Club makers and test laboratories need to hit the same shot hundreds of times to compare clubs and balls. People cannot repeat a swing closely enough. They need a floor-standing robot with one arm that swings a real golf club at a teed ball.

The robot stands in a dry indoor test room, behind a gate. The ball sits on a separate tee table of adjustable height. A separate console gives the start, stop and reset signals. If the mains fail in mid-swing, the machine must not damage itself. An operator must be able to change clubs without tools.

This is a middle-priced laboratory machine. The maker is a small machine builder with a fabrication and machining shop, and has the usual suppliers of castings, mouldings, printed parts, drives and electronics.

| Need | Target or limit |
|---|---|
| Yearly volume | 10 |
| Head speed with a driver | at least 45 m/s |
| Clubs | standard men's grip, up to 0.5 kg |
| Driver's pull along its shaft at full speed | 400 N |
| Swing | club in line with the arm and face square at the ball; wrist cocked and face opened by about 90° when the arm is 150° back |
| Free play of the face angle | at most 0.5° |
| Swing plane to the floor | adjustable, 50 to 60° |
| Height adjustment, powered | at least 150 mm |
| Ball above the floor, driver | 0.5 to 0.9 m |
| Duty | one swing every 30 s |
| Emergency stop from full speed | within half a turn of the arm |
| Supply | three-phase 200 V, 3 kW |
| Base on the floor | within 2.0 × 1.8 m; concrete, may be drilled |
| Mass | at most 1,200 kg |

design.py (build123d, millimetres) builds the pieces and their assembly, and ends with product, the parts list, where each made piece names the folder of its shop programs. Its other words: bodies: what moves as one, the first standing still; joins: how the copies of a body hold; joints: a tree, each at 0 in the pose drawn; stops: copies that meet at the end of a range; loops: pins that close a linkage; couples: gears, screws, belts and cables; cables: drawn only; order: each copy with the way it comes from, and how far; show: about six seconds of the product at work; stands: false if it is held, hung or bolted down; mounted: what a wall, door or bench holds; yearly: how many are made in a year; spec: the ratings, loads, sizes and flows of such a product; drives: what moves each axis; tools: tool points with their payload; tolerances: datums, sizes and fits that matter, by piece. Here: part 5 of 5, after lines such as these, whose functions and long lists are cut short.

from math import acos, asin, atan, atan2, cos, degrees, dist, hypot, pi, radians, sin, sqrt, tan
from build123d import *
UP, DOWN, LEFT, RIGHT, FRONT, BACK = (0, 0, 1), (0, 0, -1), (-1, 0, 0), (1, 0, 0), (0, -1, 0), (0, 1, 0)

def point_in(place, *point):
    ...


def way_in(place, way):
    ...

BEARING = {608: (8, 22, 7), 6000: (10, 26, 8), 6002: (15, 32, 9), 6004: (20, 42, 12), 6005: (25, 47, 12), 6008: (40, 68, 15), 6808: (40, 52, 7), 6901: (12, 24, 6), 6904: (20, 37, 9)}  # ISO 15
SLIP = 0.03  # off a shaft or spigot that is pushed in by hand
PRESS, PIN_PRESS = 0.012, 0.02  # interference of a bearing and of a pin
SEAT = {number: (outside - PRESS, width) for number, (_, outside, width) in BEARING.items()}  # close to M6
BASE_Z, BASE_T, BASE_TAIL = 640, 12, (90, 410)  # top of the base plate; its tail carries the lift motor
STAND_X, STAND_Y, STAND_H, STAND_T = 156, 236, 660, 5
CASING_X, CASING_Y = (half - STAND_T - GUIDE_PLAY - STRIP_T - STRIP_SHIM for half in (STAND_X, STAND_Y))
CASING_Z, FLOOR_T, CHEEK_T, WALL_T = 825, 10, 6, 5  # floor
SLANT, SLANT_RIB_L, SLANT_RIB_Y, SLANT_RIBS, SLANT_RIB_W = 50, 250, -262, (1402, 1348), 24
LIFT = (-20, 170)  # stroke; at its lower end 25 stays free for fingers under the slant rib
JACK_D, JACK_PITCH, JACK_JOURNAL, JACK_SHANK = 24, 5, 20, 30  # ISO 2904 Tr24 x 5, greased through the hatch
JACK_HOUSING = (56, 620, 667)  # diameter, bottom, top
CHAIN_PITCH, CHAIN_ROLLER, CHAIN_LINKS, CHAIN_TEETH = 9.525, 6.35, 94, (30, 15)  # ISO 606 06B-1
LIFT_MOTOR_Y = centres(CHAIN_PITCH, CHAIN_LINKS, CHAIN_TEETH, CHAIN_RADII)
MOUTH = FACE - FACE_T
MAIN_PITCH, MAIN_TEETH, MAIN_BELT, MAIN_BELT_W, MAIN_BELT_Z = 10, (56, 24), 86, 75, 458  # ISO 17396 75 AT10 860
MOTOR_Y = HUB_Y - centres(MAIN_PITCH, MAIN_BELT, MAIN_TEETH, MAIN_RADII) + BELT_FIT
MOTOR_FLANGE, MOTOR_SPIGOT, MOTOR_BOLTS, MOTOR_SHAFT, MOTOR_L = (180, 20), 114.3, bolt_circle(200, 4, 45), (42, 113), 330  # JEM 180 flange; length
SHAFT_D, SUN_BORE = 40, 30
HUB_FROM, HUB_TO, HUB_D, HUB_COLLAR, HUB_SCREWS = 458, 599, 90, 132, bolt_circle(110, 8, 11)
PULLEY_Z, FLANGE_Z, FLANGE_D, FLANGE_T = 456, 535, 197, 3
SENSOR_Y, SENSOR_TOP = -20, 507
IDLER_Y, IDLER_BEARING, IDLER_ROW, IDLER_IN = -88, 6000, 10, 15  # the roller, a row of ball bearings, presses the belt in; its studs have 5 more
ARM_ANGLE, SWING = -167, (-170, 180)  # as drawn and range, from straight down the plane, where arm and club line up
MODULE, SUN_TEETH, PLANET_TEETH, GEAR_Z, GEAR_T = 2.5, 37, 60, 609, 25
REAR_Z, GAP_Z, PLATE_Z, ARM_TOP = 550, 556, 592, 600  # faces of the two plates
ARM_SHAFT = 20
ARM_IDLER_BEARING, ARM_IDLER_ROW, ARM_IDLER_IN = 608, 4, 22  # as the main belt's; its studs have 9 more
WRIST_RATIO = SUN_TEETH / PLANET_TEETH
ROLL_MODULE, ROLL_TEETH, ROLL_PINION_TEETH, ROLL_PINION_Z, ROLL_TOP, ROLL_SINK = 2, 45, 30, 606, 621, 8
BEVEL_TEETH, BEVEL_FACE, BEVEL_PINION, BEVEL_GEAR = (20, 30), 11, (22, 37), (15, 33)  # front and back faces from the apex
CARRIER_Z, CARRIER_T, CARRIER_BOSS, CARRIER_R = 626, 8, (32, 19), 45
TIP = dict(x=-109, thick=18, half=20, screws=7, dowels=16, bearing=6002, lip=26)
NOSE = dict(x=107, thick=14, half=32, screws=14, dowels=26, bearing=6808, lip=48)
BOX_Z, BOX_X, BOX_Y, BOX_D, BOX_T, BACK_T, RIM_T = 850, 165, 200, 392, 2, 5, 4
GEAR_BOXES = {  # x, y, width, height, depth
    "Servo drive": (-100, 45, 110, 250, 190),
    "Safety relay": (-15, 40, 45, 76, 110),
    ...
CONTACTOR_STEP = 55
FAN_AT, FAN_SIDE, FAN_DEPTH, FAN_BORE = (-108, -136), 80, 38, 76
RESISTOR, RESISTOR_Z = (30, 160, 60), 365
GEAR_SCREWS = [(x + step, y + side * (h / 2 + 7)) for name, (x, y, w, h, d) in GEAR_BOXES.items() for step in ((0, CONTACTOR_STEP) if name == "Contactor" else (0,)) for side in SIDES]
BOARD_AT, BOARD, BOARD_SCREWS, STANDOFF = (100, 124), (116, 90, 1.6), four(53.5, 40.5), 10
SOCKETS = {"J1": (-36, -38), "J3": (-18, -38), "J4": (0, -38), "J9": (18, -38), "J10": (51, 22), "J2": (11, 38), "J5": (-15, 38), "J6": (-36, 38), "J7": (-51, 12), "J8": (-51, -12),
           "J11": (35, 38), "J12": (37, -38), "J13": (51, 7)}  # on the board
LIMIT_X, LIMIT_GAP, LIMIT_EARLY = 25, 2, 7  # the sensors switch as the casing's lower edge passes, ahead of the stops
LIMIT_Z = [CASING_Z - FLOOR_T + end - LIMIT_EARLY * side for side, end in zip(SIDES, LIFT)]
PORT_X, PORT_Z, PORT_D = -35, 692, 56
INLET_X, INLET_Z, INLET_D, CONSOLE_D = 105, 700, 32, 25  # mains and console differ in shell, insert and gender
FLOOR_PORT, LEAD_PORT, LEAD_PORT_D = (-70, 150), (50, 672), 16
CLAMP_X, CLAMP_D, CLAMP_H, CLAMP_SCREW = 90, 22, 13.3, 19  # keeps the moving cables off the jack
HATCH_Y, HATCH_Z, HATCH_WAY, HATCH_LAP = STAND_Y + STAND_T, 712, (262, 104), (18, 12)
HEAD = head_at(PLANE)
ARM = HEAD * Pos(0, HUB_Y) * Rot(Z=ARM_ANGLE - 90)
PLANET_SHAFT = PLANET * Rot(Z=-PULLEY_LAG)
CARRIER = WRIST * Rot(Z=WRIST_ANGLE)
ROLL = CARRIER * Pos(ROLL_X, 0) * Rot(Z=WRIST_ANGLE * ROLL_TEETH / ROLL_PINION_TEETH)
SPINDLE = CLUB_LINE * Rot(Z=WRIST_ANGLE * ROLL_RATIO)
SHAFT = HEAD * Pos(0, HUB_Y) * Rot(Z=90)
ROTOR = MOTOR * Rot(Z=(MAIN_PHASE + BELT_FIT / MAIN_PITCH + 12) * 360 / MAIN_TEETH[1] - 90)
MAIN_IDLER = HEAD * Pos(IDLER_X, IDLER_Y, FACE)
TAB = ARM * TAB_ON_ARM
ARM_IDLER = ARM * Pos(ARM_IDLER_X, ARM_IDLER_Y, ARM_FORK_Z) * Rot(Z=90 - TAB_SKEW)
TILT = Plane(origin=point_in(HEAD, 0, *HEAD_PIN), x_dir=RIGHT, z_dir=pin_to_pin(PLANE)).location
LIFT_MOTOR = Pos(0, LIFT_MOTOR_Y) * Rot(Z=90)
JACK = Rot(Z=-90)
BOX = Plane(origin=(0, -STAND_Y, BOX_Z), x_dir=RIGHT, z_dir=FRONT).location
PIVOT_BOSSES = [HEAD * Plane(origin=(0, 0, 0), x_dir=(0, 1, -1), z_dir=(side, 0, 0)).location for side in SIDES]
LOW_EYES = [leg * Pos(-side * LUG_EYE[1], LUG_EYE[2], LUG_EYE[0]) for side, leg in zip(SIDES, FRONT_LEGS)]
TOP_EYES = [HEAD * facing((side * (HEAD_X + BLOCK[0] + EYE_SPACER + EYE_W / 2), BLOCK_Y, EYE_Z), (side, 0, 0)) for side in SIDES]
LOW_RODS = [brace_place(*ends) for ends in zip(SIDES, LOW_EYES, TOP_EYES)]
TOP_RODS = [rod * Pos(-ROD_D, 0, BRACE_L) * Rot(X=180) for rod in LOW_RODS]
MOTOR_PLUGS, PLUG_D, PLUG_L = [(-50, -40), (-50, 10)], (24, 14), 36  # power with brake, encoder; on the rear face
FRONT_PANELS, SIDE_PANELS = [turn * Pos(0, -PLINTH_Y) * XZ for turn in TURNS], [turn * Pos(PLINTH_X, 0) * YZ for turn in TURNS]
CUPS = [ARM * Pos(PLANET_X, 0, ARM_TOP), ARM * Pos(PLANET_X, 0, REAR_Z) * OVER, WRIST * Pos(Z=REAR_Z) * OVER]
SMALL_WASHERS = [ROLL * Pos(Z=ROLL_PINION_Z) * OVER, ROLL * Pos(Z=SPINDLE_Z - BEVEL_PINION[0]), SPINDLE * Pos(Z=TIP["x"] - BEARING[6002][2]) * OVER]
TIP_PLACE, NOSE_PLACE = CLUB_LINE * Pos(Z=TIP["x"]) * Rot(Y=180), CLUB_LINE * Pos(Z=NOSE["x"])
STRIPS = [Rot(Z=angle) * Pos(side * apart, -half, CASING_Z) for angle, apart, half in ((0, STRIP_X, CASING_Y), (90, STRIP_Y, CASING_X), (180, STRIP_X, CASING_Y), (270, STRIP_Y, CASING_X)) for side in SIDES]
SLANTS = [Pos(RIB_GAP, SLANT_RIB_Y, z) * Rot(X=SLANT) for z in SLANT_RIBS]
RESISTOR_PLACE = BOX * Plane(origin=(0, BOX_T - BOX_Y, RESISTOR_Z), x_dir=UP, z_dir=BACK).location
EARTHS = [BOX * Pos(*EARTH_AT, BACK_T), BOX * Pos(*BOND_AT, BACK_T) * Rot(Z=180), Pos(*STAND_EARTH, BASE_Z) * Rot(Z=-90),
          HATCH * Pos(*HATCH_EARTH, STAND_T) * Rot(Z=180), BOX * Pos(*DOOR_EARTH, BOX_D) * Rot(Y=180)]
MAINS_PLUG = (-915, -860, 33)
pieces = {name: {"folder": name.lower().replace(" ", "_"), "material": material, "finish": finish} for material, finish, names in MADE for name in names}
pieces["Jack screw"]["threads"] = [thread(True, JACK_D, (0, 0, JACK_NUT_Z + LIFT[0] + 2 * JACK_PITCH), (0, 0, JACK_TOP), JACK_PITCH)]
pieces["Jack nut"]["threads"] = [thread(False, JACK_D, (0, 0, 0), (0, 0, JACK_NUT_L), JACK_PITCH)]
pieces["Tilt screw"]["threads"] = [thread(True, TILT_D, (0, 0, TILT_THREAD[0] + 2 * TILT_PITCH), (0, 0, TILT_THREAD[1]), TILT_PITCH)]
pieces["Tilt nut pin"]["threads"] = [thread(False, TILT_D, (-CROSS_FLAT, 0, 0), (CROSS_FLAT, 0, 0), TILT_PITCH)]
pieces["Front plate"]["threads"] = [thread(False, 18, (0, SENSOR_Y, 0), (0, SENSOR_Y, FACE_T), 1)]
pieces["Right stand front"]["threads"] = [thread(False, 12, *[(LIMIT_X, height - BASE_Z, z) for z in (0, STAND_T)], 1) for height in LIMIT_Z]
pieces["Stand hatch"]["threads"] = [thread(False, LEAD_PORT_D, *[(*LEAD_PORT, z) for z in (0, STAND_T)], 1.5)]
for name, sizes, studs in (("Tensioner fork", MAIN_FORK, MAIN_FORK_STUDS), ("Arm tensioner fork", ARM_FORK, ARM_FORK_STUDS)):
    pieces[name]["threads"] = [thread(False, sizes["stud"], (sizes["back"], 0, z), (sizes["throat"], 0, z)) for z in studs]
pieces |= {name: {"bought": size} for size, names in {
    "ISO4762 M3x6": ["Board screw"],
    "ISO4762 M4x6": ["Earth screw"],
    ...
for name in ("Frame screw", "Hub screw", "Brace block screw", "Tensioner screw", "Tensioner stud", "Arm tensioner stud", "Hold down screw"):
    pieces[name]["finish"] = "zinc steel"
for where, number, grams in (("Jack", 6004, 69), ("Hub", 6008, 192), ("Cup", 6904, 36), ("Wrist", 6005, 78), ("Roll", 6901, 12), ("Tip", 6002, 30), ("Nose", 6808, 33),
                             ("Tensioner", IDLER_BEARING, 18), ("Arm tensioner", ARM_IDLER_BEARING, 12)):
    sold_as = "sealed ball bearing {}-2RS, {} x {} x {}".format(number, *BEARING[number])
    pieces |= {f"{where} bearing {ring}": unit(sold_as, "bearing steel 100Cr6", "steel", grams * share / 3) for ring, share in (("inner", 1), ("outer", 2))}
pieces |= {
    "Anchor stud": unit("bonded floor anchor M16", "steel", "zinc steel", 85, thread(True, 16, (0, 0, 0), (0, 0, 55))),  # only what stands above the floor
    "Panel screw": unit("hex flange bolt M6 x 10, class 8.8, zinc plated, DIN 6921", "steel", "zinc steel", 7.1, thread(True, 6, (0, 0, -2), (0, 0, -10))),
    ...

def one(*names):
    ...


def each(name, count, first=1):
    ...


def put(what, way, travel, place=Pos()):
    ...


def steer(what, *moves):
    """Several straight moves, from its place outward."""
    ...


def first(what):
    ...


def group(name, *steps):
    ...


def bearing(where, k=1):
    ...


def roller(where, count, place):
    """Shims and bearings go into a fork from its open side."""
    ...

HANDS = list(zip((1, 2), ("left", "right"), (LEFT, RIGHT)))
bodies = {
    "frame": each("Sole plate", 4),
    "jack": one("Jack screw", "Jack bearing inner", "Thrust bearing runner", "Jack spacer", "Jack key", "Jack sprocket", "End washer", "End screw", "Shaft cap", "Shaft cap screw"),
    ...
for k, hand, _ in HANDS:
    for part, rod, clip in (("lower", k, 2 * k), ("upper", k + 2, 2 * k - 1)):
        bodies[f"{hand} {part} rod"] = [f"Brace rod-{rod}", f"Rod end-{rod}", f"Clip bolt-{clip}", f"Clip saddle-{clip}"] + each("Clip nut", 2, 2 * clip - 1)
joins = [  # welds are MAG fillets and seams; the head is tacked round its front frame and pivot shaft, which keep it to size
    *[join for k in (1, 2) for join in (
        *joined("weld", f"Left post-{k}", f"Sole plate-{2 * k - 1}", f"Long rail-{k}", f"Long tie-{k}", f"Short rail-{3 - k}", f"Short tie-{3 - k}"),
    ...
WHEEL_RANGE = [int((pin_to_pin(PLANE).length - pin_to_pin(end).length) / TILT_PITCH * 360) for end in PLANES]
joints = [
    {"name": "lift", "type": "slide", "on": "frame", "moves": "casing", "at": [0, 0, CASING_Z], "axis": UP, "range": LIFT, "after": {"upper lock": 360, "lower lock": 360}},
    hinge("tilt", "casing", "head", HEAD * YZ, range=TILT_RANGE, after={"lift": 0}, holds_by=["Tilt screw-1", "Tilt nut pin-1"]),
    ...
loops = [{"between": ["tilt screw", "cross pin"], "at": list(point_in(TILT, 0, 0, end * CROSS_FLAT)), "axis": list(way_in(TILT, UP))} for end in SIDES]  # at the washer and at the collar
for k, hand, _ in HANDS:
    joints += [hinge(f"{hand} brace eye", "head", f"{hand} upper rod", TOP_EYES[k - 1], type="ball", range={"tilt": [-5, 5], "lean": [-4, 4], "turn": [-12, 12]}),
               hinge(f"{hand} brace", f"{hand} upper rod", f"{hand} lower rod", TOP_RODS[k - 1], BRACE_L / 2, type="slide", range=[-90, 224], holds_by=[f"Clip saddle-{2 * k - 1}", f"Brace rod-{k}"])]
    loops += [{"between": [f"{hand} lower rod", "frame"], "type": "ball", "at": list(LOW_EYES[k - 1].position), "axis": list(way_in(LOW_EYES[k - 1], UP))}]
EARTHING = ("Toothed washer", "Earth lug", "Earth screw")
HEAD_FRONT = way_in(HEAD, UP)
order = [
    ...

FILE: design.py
    group("base", first("Base plate-1"), put("Chain guard front-1", DOWN, 20), put("@left wall", LEFT, 60), put("@right wall", RIGHT, 60), put("Left stand front-1", FRONT, 40), put("Right stand front-1", FRONT, 40),
          put("Stand rear-1", BACK, 40), *[put(rib, UP, 260) for rib in each("Stand rib", 3)], put(each("Knob boss", 2), RIGHT, 40),
          put("Cable clamp-1", UP, 30), put("Cable clamp screw-1", UP, 30), *[put(f"{name}-3", UP, 15) for name in EARTHING],
          put("@jack", UP, 730), put(each("Jack housing screw", 4), UP, 30), put("Jack nut-1", UP, 520), put("Shaft cap-1", UP, 310), put("Shaft cap screw-1", UP, 30),
          put("Jack spacer-1", DOWN, 40), put("Jack key-1", RIGHT, 15, JACK), put("Jack sprocket-1", DOWN, 40),
          put("End washer-1", DOWN, 15), put("End screw-1", DOWN, 25), put(one("Lift motor", "Lift motor shaft"), UP, 70), put(each("Lift motor washer", 4), DOWN, 15), put(each("Lift motor screw", 4), DOWN, 35),
          put("Lift motor key-1", RIGHT, 15, LIFT_MOTOR), put("Motor sprocket-1", DOWN, 40), put("Sprocket set screw-1", BACK, 20, LIFT_MOTOR), {"put": ["Lift chain-1"], "in_place": "opened"},
          *[step for k, hand, out in HANDS for step in (put(f"@{hand} leg", out, 80), put(each("Leg bolt", 6, 6 * k - 5), out, 45))],
          group("hatch", first("Stand hatch-1"), put(one("Mains inlet", "Console socket"), BACK, 40), put(one("Inlet nut", "Console socket nut"), FRONT, 30), put("Cable gland-1", BACK, 20),
                *[put(f"{name}-4", FRONT, 15) for name in EARTHING]),
          steer("@hatch", (0, 20, 0), (0, 0, 250), (0, 200, 0)), put(each("Hatch screw", 4), BACK, 20)),
    put(each("Levelling washer", 2), UP, 15), put("@base", UP, 100), put(each("Hold down screw", 4), UP, 35), put(each("Levelling washer", 2, 3), DOWN, 45), put(each("Hold down nut", 2), DOWN, 45),
    *[step for k, panel in zip((1, 2), FRONT_PANELS) for step in (put(f"Front panel-{k}", UP, 30, panel), put(each("Panel screw", 12, 12 * k - 11), UP, 25, panel))],
    group("chain guard", first("Chain guard-1"), put("Chain guard end-1", BACK, 20)), put("@chain guard", BACK, 580), put(each("Chain guard screw", 2), BACK, 20),
    # Sliding casing
    *[group(f"{hand} cheek", first(f"Cheek-{k}"), put(f"Pivot pad-{k}", out, 30)) for k, hand, out in HANDS],
    group("casing", first("Casing floor-1"), put("@left cheek", LEFT, 40), put("@right cheek", RIGHT, 40), *[put(half, FRONT, 40) for half in each("Casing front", 2)], put("Casing rear-1", BACK, 90), put("Lock bar-1", RIGHT, 30),
          *[put(rib, FRONT, 260, Rot(X=SLANT)) for rib in each("Slant rib", 2)], *[put(rib, BACK, 220) for rib in each("Rear rib", 3) + each("Short rear rib", 2)],
          *[step for k, strip in enumerate(STRIPS, 1) for step in (put(f"Strip shim-{k}", FRONT, 15, strip), put(f"Guide strip-{k}", DOWN, 560), put(each("Strip screw", 3, 3 * k - 2), FRONT, 20, strip))],
          put("Name plate-1", UP, 15, SLANTS[0]), put("Floor grommet-1", DOWN, 25)),
    put("@casing", UP, 560), put(each("Jack nut screw", 4), UP, 35), put(each("Star knob", 2), RIGHT, 50),
    # Head and tilt screw
    *[group(f"{hand} side", first(f"Head side-{k}"), put(f"Pivot boss-{k}", out, 50)) for k, hand, out in HANDS],
    group("tilt screw", first("Tilt screw-1"), put("Tilt nut pin-1", UP, 180, TILT)),
    group("head", first("Head belly-1"), put("@left side", LEFT, 40), put("@right side", RIGHT, 40), put("Head roof-1", BACK, 40, HEAD),
          *[put(fin, FRONT, 280, HEAD) for fin in one("Front fin") + each("Head fin", 2)],
          *[step for k, _, out in HANDS for step in (put(f"Handle-{k}", out, 30), put(each("Handle screw", 2, 2 * k - 1), -Vector(out), 25), put(f"Brace block-{k}", out, 60))],
          put(each("Brace block screw", 4), UP, 25, HEAD), put("Front frame-1", UP, 40, HEAD), put(each("Frame screw", 3), LEFT, 25), put(each("Frame screw", 3, 4), RIGHT, 25),
          put(each("Frame screw", 2, 7), FRONT, 25, HEAD), put(each("Frame screw", 2, 9), BACK, 25, HEAD), put(each("Face dowel", 2), UP, 40, HEAD),
          put("Head cross pin-1", RIGHT, 280), put("@tilt screw", UP, 330, TILT), put("End washer-2", DOWN, 170, TILT), put("End screw-2", DOWN, 170, TILT)),
    put("@head", UP, 380),
    *[step for k, _, out in HANDS for step in (put([f"Pivot bearing housing-{k}", f"Pivot bearing inner-{k}"], out, 40), put(each("Pivot bearing bolt", 4, 4 * k - 3), out, 35))],
    put("Pivot shaft-1", RIGHT, 420), put(each("Pivot bearing set screw", 2), UP, 15), put(each("Pivot set screw", 2), RIGHT, 20, PIVOT_BOSSES[0]),
    *[steer(f"Tilt lug-{k}", Vector(out) * 25, Vector(UP) * 300) for k, _, out in HANDS], put(each("Tilt lug screw", 6), BACK, 50),
    put("Tilt stop sleeve-1", UP, 140, TILT),
    put("Handwheel key-1", RIGHT, 15), put("Handwheel-1", UP, 40, TILT), put("End washer-3", UP, 15, TILT), put("End screw-3", UP, 25, TILT),
    # Front plate with shaft and motor
    group("fork", first("Tensioner fork-1"), *roller("Tensioner", IDLER_ROW, MAIN_IDLER), put("Tensioner pin-1", UP, 100, HEAD), put(each("Tensioner stud", 2), RIGHT, 20), put(each("Tensioner nut", 2), RIGHT, 60)),
    group("tensioner", first("Tensioner base-1"), put("Tensioner post-1", UP, 20, HEAD), put("@fork", LEFT, 70), put(each("Tensioner nut", 2, 3), RIGHT, 25)),
    group("drive", first("Front plate-1"), put("Shaft boss-1", DOWN, 40, HEAD), put(each("Boss screw", 6), DOWN, 40, HEAD),
          group("main shaft", first("Fixed shaft-1"), put("Boss key-1", RIGHT, 15, SHAFT)), put("@main shaft", UP, 130, HEAD), put("Shaft cap-2", DOWN, 15, HEAD), put("Shaft cap screw-2", DOWN, 30, HEAD),
          put("Home sensor-1", UP, 60, HEAD), put("Home sensor nut-1", UP, 70, HEAD), put(one("Servomotor", "Servomotor shaft"), DOWN, 130, HEAD), put(each("Servomotor screw", 4), DOWN, 45, HEAD),
          put(one("Motor plug", "Encoder plug"), DOWN, 20, HEAD), put("Type plate-1", UP, 15, HEAD), put(each("Type plate screw", 2), UP, 15, HEAD)),
    put("@drive", UP, 400, HEAD), put(each("Face screw", 8), UP, 35, HEAD),
    put("Servomotor key-1", RIGHT, 15, ROTOR), put("Motor pulley-1", UP, 100, HEAD), put("Pulley set screw-1", BACK, 25, ROTOR),
    put("@tensioner", UP, 30, HEAD), put(each("Tensioner washer", 2), UP, 15, HEAD), put(each("Tensioner screw", 2), UP, 45, HEAD), put("Main belt-1", UP, 200, HEAD),
    # Arm
    group("hub", first("Hub-1"), put(bearing("Hub"), DOWN, 25, ARM), put("Hub sleeve-1", UP, 140, ARM), put("Hub shim-1", UP, 25, ARM), put(bearing("Hub", 2), UP, 25, ARM)),
    *[group(f"cup {k}", first(f"Bearing cup-{k}"), put(bearing("Cup", k), DOWN, 20, cup)) for k, cup in zip((1, 2, 3), CUPS)],
    group("wrist housing", first("Wrist housing-1"), put(bearing("Wrist"), DOWN, 35, ARM), put(each("Roll gear dowel", 2), UP, 25, ARM)),
    group("wrist shaft", first("Wrist shaft-1"), put(each("Carrier dowel", 6), UP, 20, ARM)),
    group("rear plate", first("Arm rear plate-1"), put("@cup 2", DOWN, 20, ARM), put("@cup 3", DOWN, 20, ARM), put(each("Cup screw", 8, 5), DOWN, 20, ARM)),
    group("arm fork", first("Arm tensioner fork-1"), *roller("Arm tensioner", ARM_IDLER_ROW, ARM_IDLER), put("Arm tensioner pin-1", UP, 40, ARM), put(each("Arm tensioner stud", 2), BACK, 20, TAB),
          put(each("Arm tensioner nut", 2), BACK, 40, TAB)),
    group("arm tensioner", first("Arm tensioner tab-1"), put("Arm tensioner post-1", DOWN, 20, ARM), put("@arm fork", FRONT, 40, TAB), put(each("Arm tensioner nut", 2, 3), BACK, 25, TAB)),
    group("arm", first("Arm front plate-1"), put("@cup 1", UP, 20, ARM), put(each("Cup screw", 4), UP, 20, ARM), put(each("Arm post", 10) + one("Wrist guard"), DOWN, 20, ARM),
          put(each("Arm screw", 13), UP, 25, ARM), put("@wrist housing", UP, 20, ARM), put(each("Wrist housing screw", 4), UP, 35, ARM), put("Roll gear-1", UP, 30, ARM), put(each("Roll gear screw", 4), UP, 35, ARM),
          put("Planet shaft-1", UP, 85, ARM), put("@wrist shaft", UP, 85, ARM), put(one("Planet spacer", "Wrist spacer"), DOWN, 65, ARM), put("Pulley key-1", RIGHT, 12, PLANET_SHAFT), put("Pulley key-2", RIGHT, 12, CARRIER),
          put(each("Wrist pulley", 2), DOWN, 55, ARM), {"put": ["Wrist belt-1"], "in_place": "wound"},  # the endless belt is laid round both pulleys and goes on with them
          put(each("Pulley shim", 2), DOWN, 15, ARM), put("@hub", DOWN, 20, ARM), put("@rear plate", DOWN, 115, ARM), put(each("Arm screw", 13, 14), DOWN, 25, ARM),
          put(each("End washer", 2, 4), DOWN, 15, ARM), put(each("End screw", 2, 4), DOWN, 25, ARM), put("Hub ring-1", DOWN, 105, ARM), put("Pulley flange-1", DOWN, 90, ARM),
          put("Arm pulley-1", DOWN, 90, ARM), put(each("Hub screw", 8), UP, 90, ARM), put("@arm tensioner", BACK, 60, TAB), put(each("Tab screw", 2), UP, 20, ARM),
          put(each("Planet dowel", 6), UP, 25, ARM), put("Planet gear-1", UP, 35, ARM), put(each("Planet screw", 6), UP, 35, ARM)),
    put("@arm", UP, 200, HEAD), steer("Sun key-1", way_in(SHAFT, RIGHT) * 10, HEAD_FRONT * 60), put("Sun gear-1", UP, 55, HEAD), put("Shaft cap-3", UP, 15, HEAD), put("Shaft cap screw-3", UP, 30, HEAD),
    put("Sun set screw-1", FRONT, 25, SHAFT),
    # Carrier and chuck
    group("roll shaft", first("Roll shaft-1"), put(each("Roll pinion dowel", 4), DOWN, 20, ARM)),
    group("carrier", first("Carrier-1"), put(each("Bracket dowel", 4), UP, 20, ARM), put(bearing("Roll"), UP, 25, ARM), put(bearing("Roll", 2), UP, 20, ARM), put("@roll shaft", DOWN, 45, ARM),
          put("Pinion shim-1", UP, 25, ARM), put("Roll key-1", RIGHT, 10, ROLL), put("Roll pinion-1", DOWN, 25, ARM), put("Bevel pinion-1", UP, 25, ARM),
          *[put(f"{name}-{k}", UP, 20, SMALL_WASHERS[k - 1]) for k in (1, 2) for name in ("Small end washer", "Small end screw")]),
    put("@carrier", UP, 40, ARM), put(each("Carrier screw", 6), UP, 25, ARM),
    *[group(where.lower(), first(f"{where} bracket-1"), put(bearing(where), DOWN, 20, place)) for where, place in (("Tip", TIP_PLACE), ("Nose", NOSE_PLACE))],
    # The straps are set on a first club; later clubs go in and out with their liners while the levers are open
    group("club", first(one("Club grip", "Club shaft", "Club head")), put("Grip liner-1", BACK, 25, SPINDLE), put("Grip liner-2", FRONT, 25, SPINDLE)),
    group("spindle", first("Spindle-1"), put("Spindle key-1", RIGHT, 12, SPINDLE), put("Bevel gear-1", DOWN, 40, SPINDLE), put("Gear shim-1", DOWN, 20, SPINDLE), put("@tip", DOWN, 20, SPINDLE),
          put("Small end washer-3", DOWN, 20, SPINDLE), put("Small end screw-3", DOWN, 25, SPINDLE), put("@nose", UP, 25, SPINDLE),
          put("@club", UP, 180, SPINDLE), put("Chuck shell-1", BACK, 40, SPINDLE), put(each("Lower strap", 2), FRONT, 40, SPINDLE), put(each("Upper strap", 2), BACK, 40, SPINDLE),
          put(each("Strap screw", 2), BACK, 35, SPINDLE), *[put([f"Cam rod-{k}", f"Cam lever-{k}"], BACK, 35, SPINDLE) for k in (1, 2)]),
    put("@spindle", UP, 40, ARM), put(each("Bracket screw", 4), DOWN, 25, ARM),
    # Braces
    *[step for k, hand, out in HANDS for step in (
        *[step for n, rod, eye in ((k + 2, TOP_RODS[k - 1], TOP_EYES[k - 1]), (k, LOW_RODS[k - 1], LOW_EYES[k - 1])) for step in (
            group(f"rod {n}", first(f"Brace rod-{n}"), put([f"Rod end-{n}", f"Rod end ball-{n}"], DOWN, 45, rod)),
            put(f"Eye spacer-{n}", UP, 20, eye), put(f"@rod {n}", UP, 30, eye), put(f"Eye spacer-{n + 4}", UP, 20, eye), put(f"Eye bolt-{n}", UP, 85, eye))],
        put(f"Eye nut-{k}", DOWN, 35, LOW_EYES[k - 1]), put(each("Clip bolt", 2, 2 * k - 1), LEFT, 80, LOW_RODS[k - 1]),
        put(each("Clip saddle", 2, 2 * k - 1), RIGHT, 65, LOW_RODS[k - 1]), put(each("Clip nut", 4, 4 * k - 3), RIGHT, 30, LOW_RODS[k - 1]))],
    # Front box
    put(one("Lower limit sensor", "Upper limit sensor"), FRONT, 30), put(each("Limit sensor nut", 2), FRONT, 45),
    group("box", first("Box back-1"), put("Box wall-1", (1, 0, 1), 40), put("Box floor-1", (-1, 0, -1), 40), put("Box rim-1", FRONT, 30)),
    put("@box", FRONT, 60), put(each("Box screw", 4), FRONT, 400), put("Box grommet-1", FRONT, 25), *[put(each(name, 2), FRONT, 15) for name in EARTHING],
    steer("Servo drive-1", (0, -100, 0), (20, 0, 0), (0, -300, 0)), put(one(*GEAR_BOXES)[1:] + ["Contactor-2"], FRONT, 400), put(each("Switchgear screw", len(GEAR_SCREWS)), FRONT, 15),
    put(each("Standoff", 4), FRONT, 15), put("Relay board-1", FRONT, 30), put(each("Board screw", 4), FRONT, 15),
    put("Box fan-1", FRONT, 400), put(each("Fan screw", 4), FRONT, 400),
    steer("Braking resistor-1", (0, 0, 30), (0, -80, 0)), put(each("Resistor screw", 2), UP, 20), put(each("Resistor nut", 2), DOWN, 15),
    group("door", first("Box door-1"), put("Door earth screw-1", FRONT, 15), *[put(name, BACK, 15) for name in ("Toothed washer-5", "Earth lug-5", "Door earth nut-1")]),
    put("@door", FRONT, 30), put(each("Door screw", 4), FRONT, 15), put("Dust cloth-1", FRONT, 340), put("Cable plug-1", BACK, 30), put("Mains plug-1", UP, 50),
]


def cable(d, start, end, *points, finish="black rubber"):
    """Through (body, point) or (body, point, heading); it leaves along start and arrives along end."""
    at = [Vector(point[1]) for point in points]
    ways = [Vector(start), *[(b - a).normalized() + (c - b).normalized() for a, b, c in zip(at, at[1:], at[2:])], Vector(end)]
    return {"d": d, "finish": finish, "through": [[point[0], list(p), list((Vector(point[2]) if point[2:] else way).normalized())] for point, p, way in zip(points, at, ways)]}


def along(body, *points, place=Pos(), way=None):
    return [(body, point_in(place, *point), *([way_in(place, way)] if way else [])) for point in points]


def terminal(name, row, across=0):
    """A point on the lower (-1) or upper (1) row of terminals."""
    x, y, _, height, depth = GEAR_BOXES[name]
    return x + across, y + row * (height / 2 - 10), BACK_T + depth


def socket(name):
    return BOARD_AT[0] + SOCKETS[name][0], BOARD_AT[1] + SOCKETS[name][1], BACK_T + STANDOFF + BOARD[2]


def jumper(d, start, end, rise, finish="grey plastic"):
    """A lead that arches from one terminal in the box to another."""
    top = max(start[2], end[2], rise)
    crown = ((start[0] + end[0]) / 2, (start[1] + end[1]) / 2, top + 5 + hypot(end[0] - start[0], end[1] - start[1]) / 2)
    return cable(d, FRONT, BACK, *along("frame", start, (*start[:2], top + 5), place=BOX, way=UP), *along("frame", crown, place=BOX), *along("frame", (*end[:2], top + 5), end, place=BOX, way=DOWN), finish=finish)


def box_to_stand(start, rise, lane):
    """From a terminal over the other units and back through the port, in its own lane."""
    x, y = PORT_X + lane[0], PORT_Z - BOX_Z + lane[1]
    crown = ((start[0] + x) / 2, (start[1] + y) / 2, rise + min(hypot(x - start[0], y - start[1]) / 2, 90))
    return along("frame", start, (*start[:2], rise), place=BOX, way=UP) + along("frame", crown, place=BOX) + along("frame", (x, y, rise), (x, y, -20), place=BOX, way=DOWN)


def stand_to_head(held, lane):
    """Through the clamp on the stand's floor, in a bow behind the jack for the lift, up the casing, and in a second bow for the tilt."""
    x, z = CLAMP_X + held[0], BASE_Z + CLAMP_H + held[1]
    u, v = FLOOR_PORT[0] + lane[0], FLOOR_PORT[1] + lane[1]
    return (along("frame", (x, -15, z), (x, 15, z), (x + 8, 125, z + 8), way=BACK) + along("frame", (35, 188 + held[0], z + 28), way=(-4, 0, 1))
            + along("casing", (u, v, CASING_Z - FLOOR_T - 10), (u, v, CASING_Z + 30), (u, v + 20, 1180), way=UP))


# Rails
# - 200 V, 3 phases, 20 A: mains plug, mains inlet, breaker, line filter, two contactors in series, servo drive (18 A, 54 A peak) with its braking resistor.
#   The plug is the isolator. Stand, hatch, box and door each have an earth screw, and the head is earthed through the motor's cable.
#   The box's earth core leaves its sheath at the breaker and isn't switched; it is drawn from there
# - 24 V, 6.5 A: power supply behind the breaker, to J1 of the relay board and its fuse F1.
# Loads and inputs
# - Servomotor: servo drive, 14 mm cable of 4 x 4 mm2 with a pair for the brake. Encoder: servo drive, 8 mm screened cable.
# - Brake, 24 V 1 A: relay K1 and J6, whose lead joins the motor cable at the drive; the drive works K1 through J5.
# - Home sensor: J10, 5 mm cable. Lift limit sensors: J7 and J8, each in series with the coil of one direction.
#   The upper one conducts while it sees the casing, the lower one until it sees it.
# - Lift motor, 24 V 3 A: J12, two instant contacts of the safety relay in series, the lift protector, reversing relays K2 and K3 and J9, 7 mm cable.
#   Run against a shut knob or brace, it gets 3.6 A (3800 N) for 0.3 s; the protector then trips, and stop and reset at the console clear it.
# - Box fan, 24 V 0.25 A: J13.
# - The console, with its controller and its buttons, stands apart and is left out; its cable ends at the console socket.
#   From there an 8 mm cable takes the signals to J2, and a 6 mm one both stop channels (button and gate switch) and the reset button to the safety relay.
# - Stop, category 1: the safety relay (J11) at once cuts the lift and drops RUN, the drive's quick stop input (J5); the motor stops a full swing in 150 degrees and 0.25 s.
#   After 0.5 s it drops SAFE1 and SAFE2: each one contactor (J3, J4) and one torque-off input, the first also the brake's relay.
#   It stays off until the reset button is pressed with both contactors' mirror contacts shut. If the mains fail, the dynamic brake helps the spring brake.
# The swinging parts carry no cable. Their gears and belts run open, so the robot works behind a gate.
POWER_END, ENCODER_END = [[(x, MOTOR_Y + y - drop, z) for drop, z in ((12, -70), (0, MOUTH - MOTOR_L - PLUG_L))] for x, y in MOTOR_PLUGS]
LUGS = [("frame", point_in(earth, 18, 0, 3)) for earth in EARTHS]
cables = [
    cable(18, BACK, FRONT, *along("frame", (-INLET_X, HATCH_Y + 62, INLET_Z), (-200, 520, 610), (-400, 618, 582), (-640, 618, 582), (-780, 500, 585), (-880, 445, 578), (-925, 400, 470),
                                  (-915, 250, 150), (-905, 20, 14), (-895, -300, 10), (-895, -620, 10), MAINS_PLUG)),
    cable(14, FRONT, BACK, *box_to_stand(terminal("Breaker", -1), 100, (-11, -11)), *along("frame", (-100, -60, 655), (-110, 60, 652), (-INLET_X, HATCH_Y - 22, INLET_Z))),
    cable(8, FRONT, BACK, *box_to_stand(socket("J2"), 270, (8, -15)), *along("frame", (70, -150, 652), (125, -50, 646), (128, 30, 646), (124, 120, 668), (INLET_X, HATCH_Y - 22, INLET_Z))),
    cable(6, FRONT, BACK, *box_to_stand(terminal("Safety relay", -1, -12), 150, (4, 0)), *along("frame", (75, -140, 668), (128, -50, 658), (130, 30, 660), (124, 120, 682), (INLET_X, HATCH_Y - 22, INLET_Z + 8))),
    cable(14, FRONT, HEAD_FRONT, *box_to_stand(terminal("Servo drive", -1, -35), 205, (-9, 9)), *stand_to_head((-4, 0), (-4, -10)), *along("head", *POWER_END, place=HEAD, way=UP), finish="orange plastic"),
    cable(8, FRONT, HEAD_FRONT, *box_to_stand(terminal("Servo drive", -1, 30), 205, (7, 14)), *stand_to_head((7, -1), (-6, 10)), *along("head", *ENCODER_END, place=HEAD, way=UP), finish="green plastic"),
    cable(5, FRONT, HEAD_FRONT, *box_to_stand(socket("J10"), 250, (17, 7)), *stand_to_head((4, 7), (10, 4)),
          *along("head", (-82, -145, -80), (-82, -75, 50), (-40, -30, 200), place=HEAD), *along("head", (0, SENSOR_Y, 350), (0, SENSOR_Y, SENSOR_TOP - 93), place=HEAD, way=UP)),

    cable(7, FRONT, LEFT, *box_to_stand(socket("J9"), 230, (17, -6)), *along("frame", (-62, -60, 648), (-55, 60, 646), (35, 150, 649)), *along("frame", *[(LEAD_PORT[0], HATCH_Y + y, LEAD_PORT[1]) for y in (-12, 23)], way=BACK),
          *along("frame", (80, LIFT_MOTOR_Y - 36, 690), (85, LIFT_MOTOR_Y - 40, 750), (20, LIFT_MOTOR_Y - 50, BASE_Z + 130))),
    jumper(9, terminal("Breaker", 1, 12), terminal("Line filter", -1), 120),
    jumper(9, terminal("Line filter", 1), terminal("Contactor", -1), 95),
    jumper(8, terminal("Contactor", 1, 10), terminal("Contactor", 1, CONTACTOR_STEP + 10), 95),
    jumper(9, terminal("Contactor", -1, CONTACTOR_STEP), terminal("Servo drive", 1, -40), 195),
    cable(7, UP, BACK, *along("frame", (0, 10 - RESISTOR[1] / 2, RESISTOR[2]), place=RESISTOR_PLACE), *along("frame", (-70, 70, 340), terminal("Servo drive", 1, 30), place=BOX), finish="white silicone"),
    jumper(5, terminal("Safety relay", 1, 14), socket("J11"), 150),
    jumper(5, terminal("Safety relay", 1), socket("J12"), 125, "red plastic"),
    jumper(4, terminal("Safety relay", 1, -14), terminal("Lift protector", -1), 115, "red plastic"),
    jumper(4, terminal("Lift protector", 1), socket("J12"), 100, "red plastic"),
    jumper(4, terminal("Safety relay", -1, 14), terminal("Contactor", -1, -14), 115),
    jumper(3, terminal("Contactor", -1, 14), terminal("Contactor", -1, CONTACTOR_STEP - 14), 90),
    jumper(4, (*FAN_AT, BACK_T + FAN_DEPTH), socket("J13"), 150),
    jumper(5, terminal("Breaker", 1, -12), terminal("Power supply", 1, 12), 115),
    jumper(5, terminal("Power supply", 1, -12), socket("J1"), 135, "red plastic"),
    jumper(4, terminal("Contactor", 1, -12), socket("J3"), 90),
    jumper(4, terminal("Contactor", 1, CONTACTOR_STEP - 12), socket("J4"), 90),
    jumper(5, terminal("Servo drive", 1, 10), socket("J5"), 215),
    jumper(4, terminal("Servo drive", -1, -15), socket("J6"), 200),
    *[jumper(4, (LIMIT_X, z - BOX_Z, CASING_Y + LIMIT_GAP + 48 - STAND_Y), socket(name), rise) for z, name, rise in zip(LIMIT_Z, ("J8", "J7"), (110, 45))],
    cable(4, RIGHT, BACK, LUGS[0], *along("frame", (145, -170, 40), (150, -170, 85), (150, -152, 110), terminal("Breaker", -1, 20), place=BOX), finish="green plastic"),
    cable(4, LEFT, RIGHT, LUGS[1], *along("frame", (15, -185, 45), (135, -190, 140), (20, -190, 235), (120, -188, 280), (75, -140, 325), (50, -120, 375), (62, -150, 386), place=BOX), LUGS[4], finish="green plastic"),
    cable(4, FRONT, BACK, LUGS[2], *along("frame", (-52, 145, 665), (-78, 170, 700), (11 - INLET_X, HATCH_Y - 22, INLET_Z)), finish="green plastic"),
    cable(4, LEFT, BACK, LUGS[3], *along("frame", (-98, 200, 750), (-105, 178, 725), (-INLET_X, HATCH_Y - 22, INLET_Z + 11)), finish="green plastic"),
]


def fits(band, *seats):
    """Round faces (diameter, z) that are held to an ISO 286 band about the size as drawn."""
    return {"features": [{"at": [-d / 2, 0, z], "size": band} for d, z in seats]}


product = {
    "name": "Golf swing testing robot",
    "yearly": 10,
    "pieces": pieces,
    "bodies": bodies,
    "joins": joins,
    "joints": joints,
    "loops": loops,
    "stops": [
        {"joint": "lift", "at": LIFT[0], "between": ["Jack nut-1", "Jack screw-1"]},
        {"joint": "lift", "at": LIFT[1], "between": ["Jack nut-1", "Shaft cap-1"]},
        {"joint": "handwheel", "at": WHEEL_RANGE[0], "between": ["Tilt stop sleeve-1", "Tilt nut pin-1"]},
        {"joint": "handwheel", "at": WHEEL_RANGE[1], "between": ["Tilt screw-1", "Tilt nut pin-1"]},
    ],
    "couples": [
        {"follows": "servomotor", "drive": "arm", "between": ["Motor pulley-1", "Arm pulley-1"], "belt": "Main belt-1", "ratio": MAIN_TEETH[0] / MAIN_TEETH[1]},
        {"follows": "planet", "drive": "arm", "between": ["Planet gear-1", "Sun gear-1"], "ratio": WRIST_RATIO},
        {"follows": "wrist", "drive": "planet", "between": ["Wrist pulley-2", "Wrist pulley-1"], "belt": "Wrist belt-1", "ratio": 1},
        {"follows": "roll shaft", "drive": "wrist", "between": ["Roll pinion-1", "Roll gear-1"], "ratio": ROLL_TEETH / ROLL_PINION_TEETH},
        {"follows": "club roll", "drive": "roll shaft", "between": ["Bevel gear-1", "Bevel pinion-1"], "ratio": -BEVEL_TEETH[0] / BEVEL_TEETH[1]},
        {"follows": "jack", "drive": "lift", "between": ["Jack screw-1", "Jack nut-1"], "ratio": -360 / JACK_PITCH},
        {"follows": "lift motor", "drive": "jack", "between": ["Motor sprocket-1", "Jack sprocket-1"], "belt": "Lift chain-1", "ratio": CHAIN_TEETH[0] / CHAIN_TEETH[1]},
    ],
    "drives": [
        # 48 and 143 N m through 56:24; 1200 degrees a second are 467 rpm at the motor and 50.6 m/s at the club's head
        {"joint": "arm", "by": ["Servomotor-1", "Servomotor shaft-1"], "rated": 108, "peak": 320, "speed": 1200, "brake": True},
        # 4 and 6 N m through 2:1 on a self-locking screw of 5 mm lead, a third of the work arriving
        {"joint": "lift", "by": ["Lift motor-1", "Lift motor shaft-1"], "rated": 3200, "peak": 4800, "speed": 5},
    ],
    "tools": [{"on": "Spindle-1", "at": list(point_in(SPINDLE, 0, 0, NOSE["x"] + NOSE["thick"])), "payload_kg": 0.5}],
    "cables": cables,
    "order": order,
    "show": [
        {"move": {"arm": 340}, "seconds": 1.2},
        {"move": {"arm": -ARM_ANGLE, "upper lock": 360, "lower lock": 360}, "seconds": 1.2},
        {"move": {"lift": 110, "handwheel": 1350}, "seconds": 1},
        {"move": {"lift": 0, "handwheel": 0}, "seconds": 1},
        {"move": {"arm": 0, "upper lock": 0, "lower lock": 0}, "seconds": 1.8},
    ],
    "stands": False,
    "mounted": each("Sole plate", 4) + each("Anchor stud", 8),
    "tolerances": {
        "Jack screw": fits("h6", (JACK_JOURNAL + PRESS, JACK_HOUSING[1])),
        "Jack housing": fits("JS6", (SEAT[6004][0], JACK_HOUSING[1] + 3)),
        "Shaft boss": fits("H7", (SHAFT_D, MOUTH)),
        "Fixed shaft": fits("h6", (SHAFT_D - SLIP, MOUTH), (SHAFT_D, FLANGE_Z), (SUN_BORE - SLIP, GEAR_Z)),
        "Sun gear": fits("H7", (SUN_BORE, GEAR_Z)),
        "Hub": fits("JS6", (SEAT[6008][0], HUB_FROM + 3), (SEAT[6008][0], HUB_TO - 3)),
        "Bearing cup": fits("JS6", (SEAT[6904][0], 0)),
        "Planet shaft": fits("h6", (ARM_SHAFT, GAP_Z)),
        "Wrist housing": fits("JS6", (SEAT[6005][0], GEAR_Z)),
        "Wrist shaft": fits("h6", (ARM_SHAFT, GAP_Z), (BEARING[6005][0], GEAR_Z)),
        "Roll shaft": fits("h6", (BEARING[6901][0], CARRIER_Z + CARRIER_T)),
        "Spindle": fits("h6", (BEARING[6002][0], TIP["x"]), (BEARING[6808][0] + PRESS, NOSE["x"] + 3)),
        "together": [["Carrier", "Tip bracket"], ["Carrier", "Nose bracket"], ["Planet shaft", "Planet gear"], ["Front frame", "Front plate"], ["Wrist housing", "Roll gear"],
                     ["Wrist shaft", "Carrier"], ["Roll shaft", "Roll pinion"]],
    },
    "spec": {
        "grams": 1000000,
        "volts": 200,
        "watts": 3000,
        "loads": [{"on": "Spindle-1", "newtons": 400, "way": list(way_in(SPINDLE, UP)), "at": list(SPINDLE.position)}],  # a driver's pull at full speed
    },
}
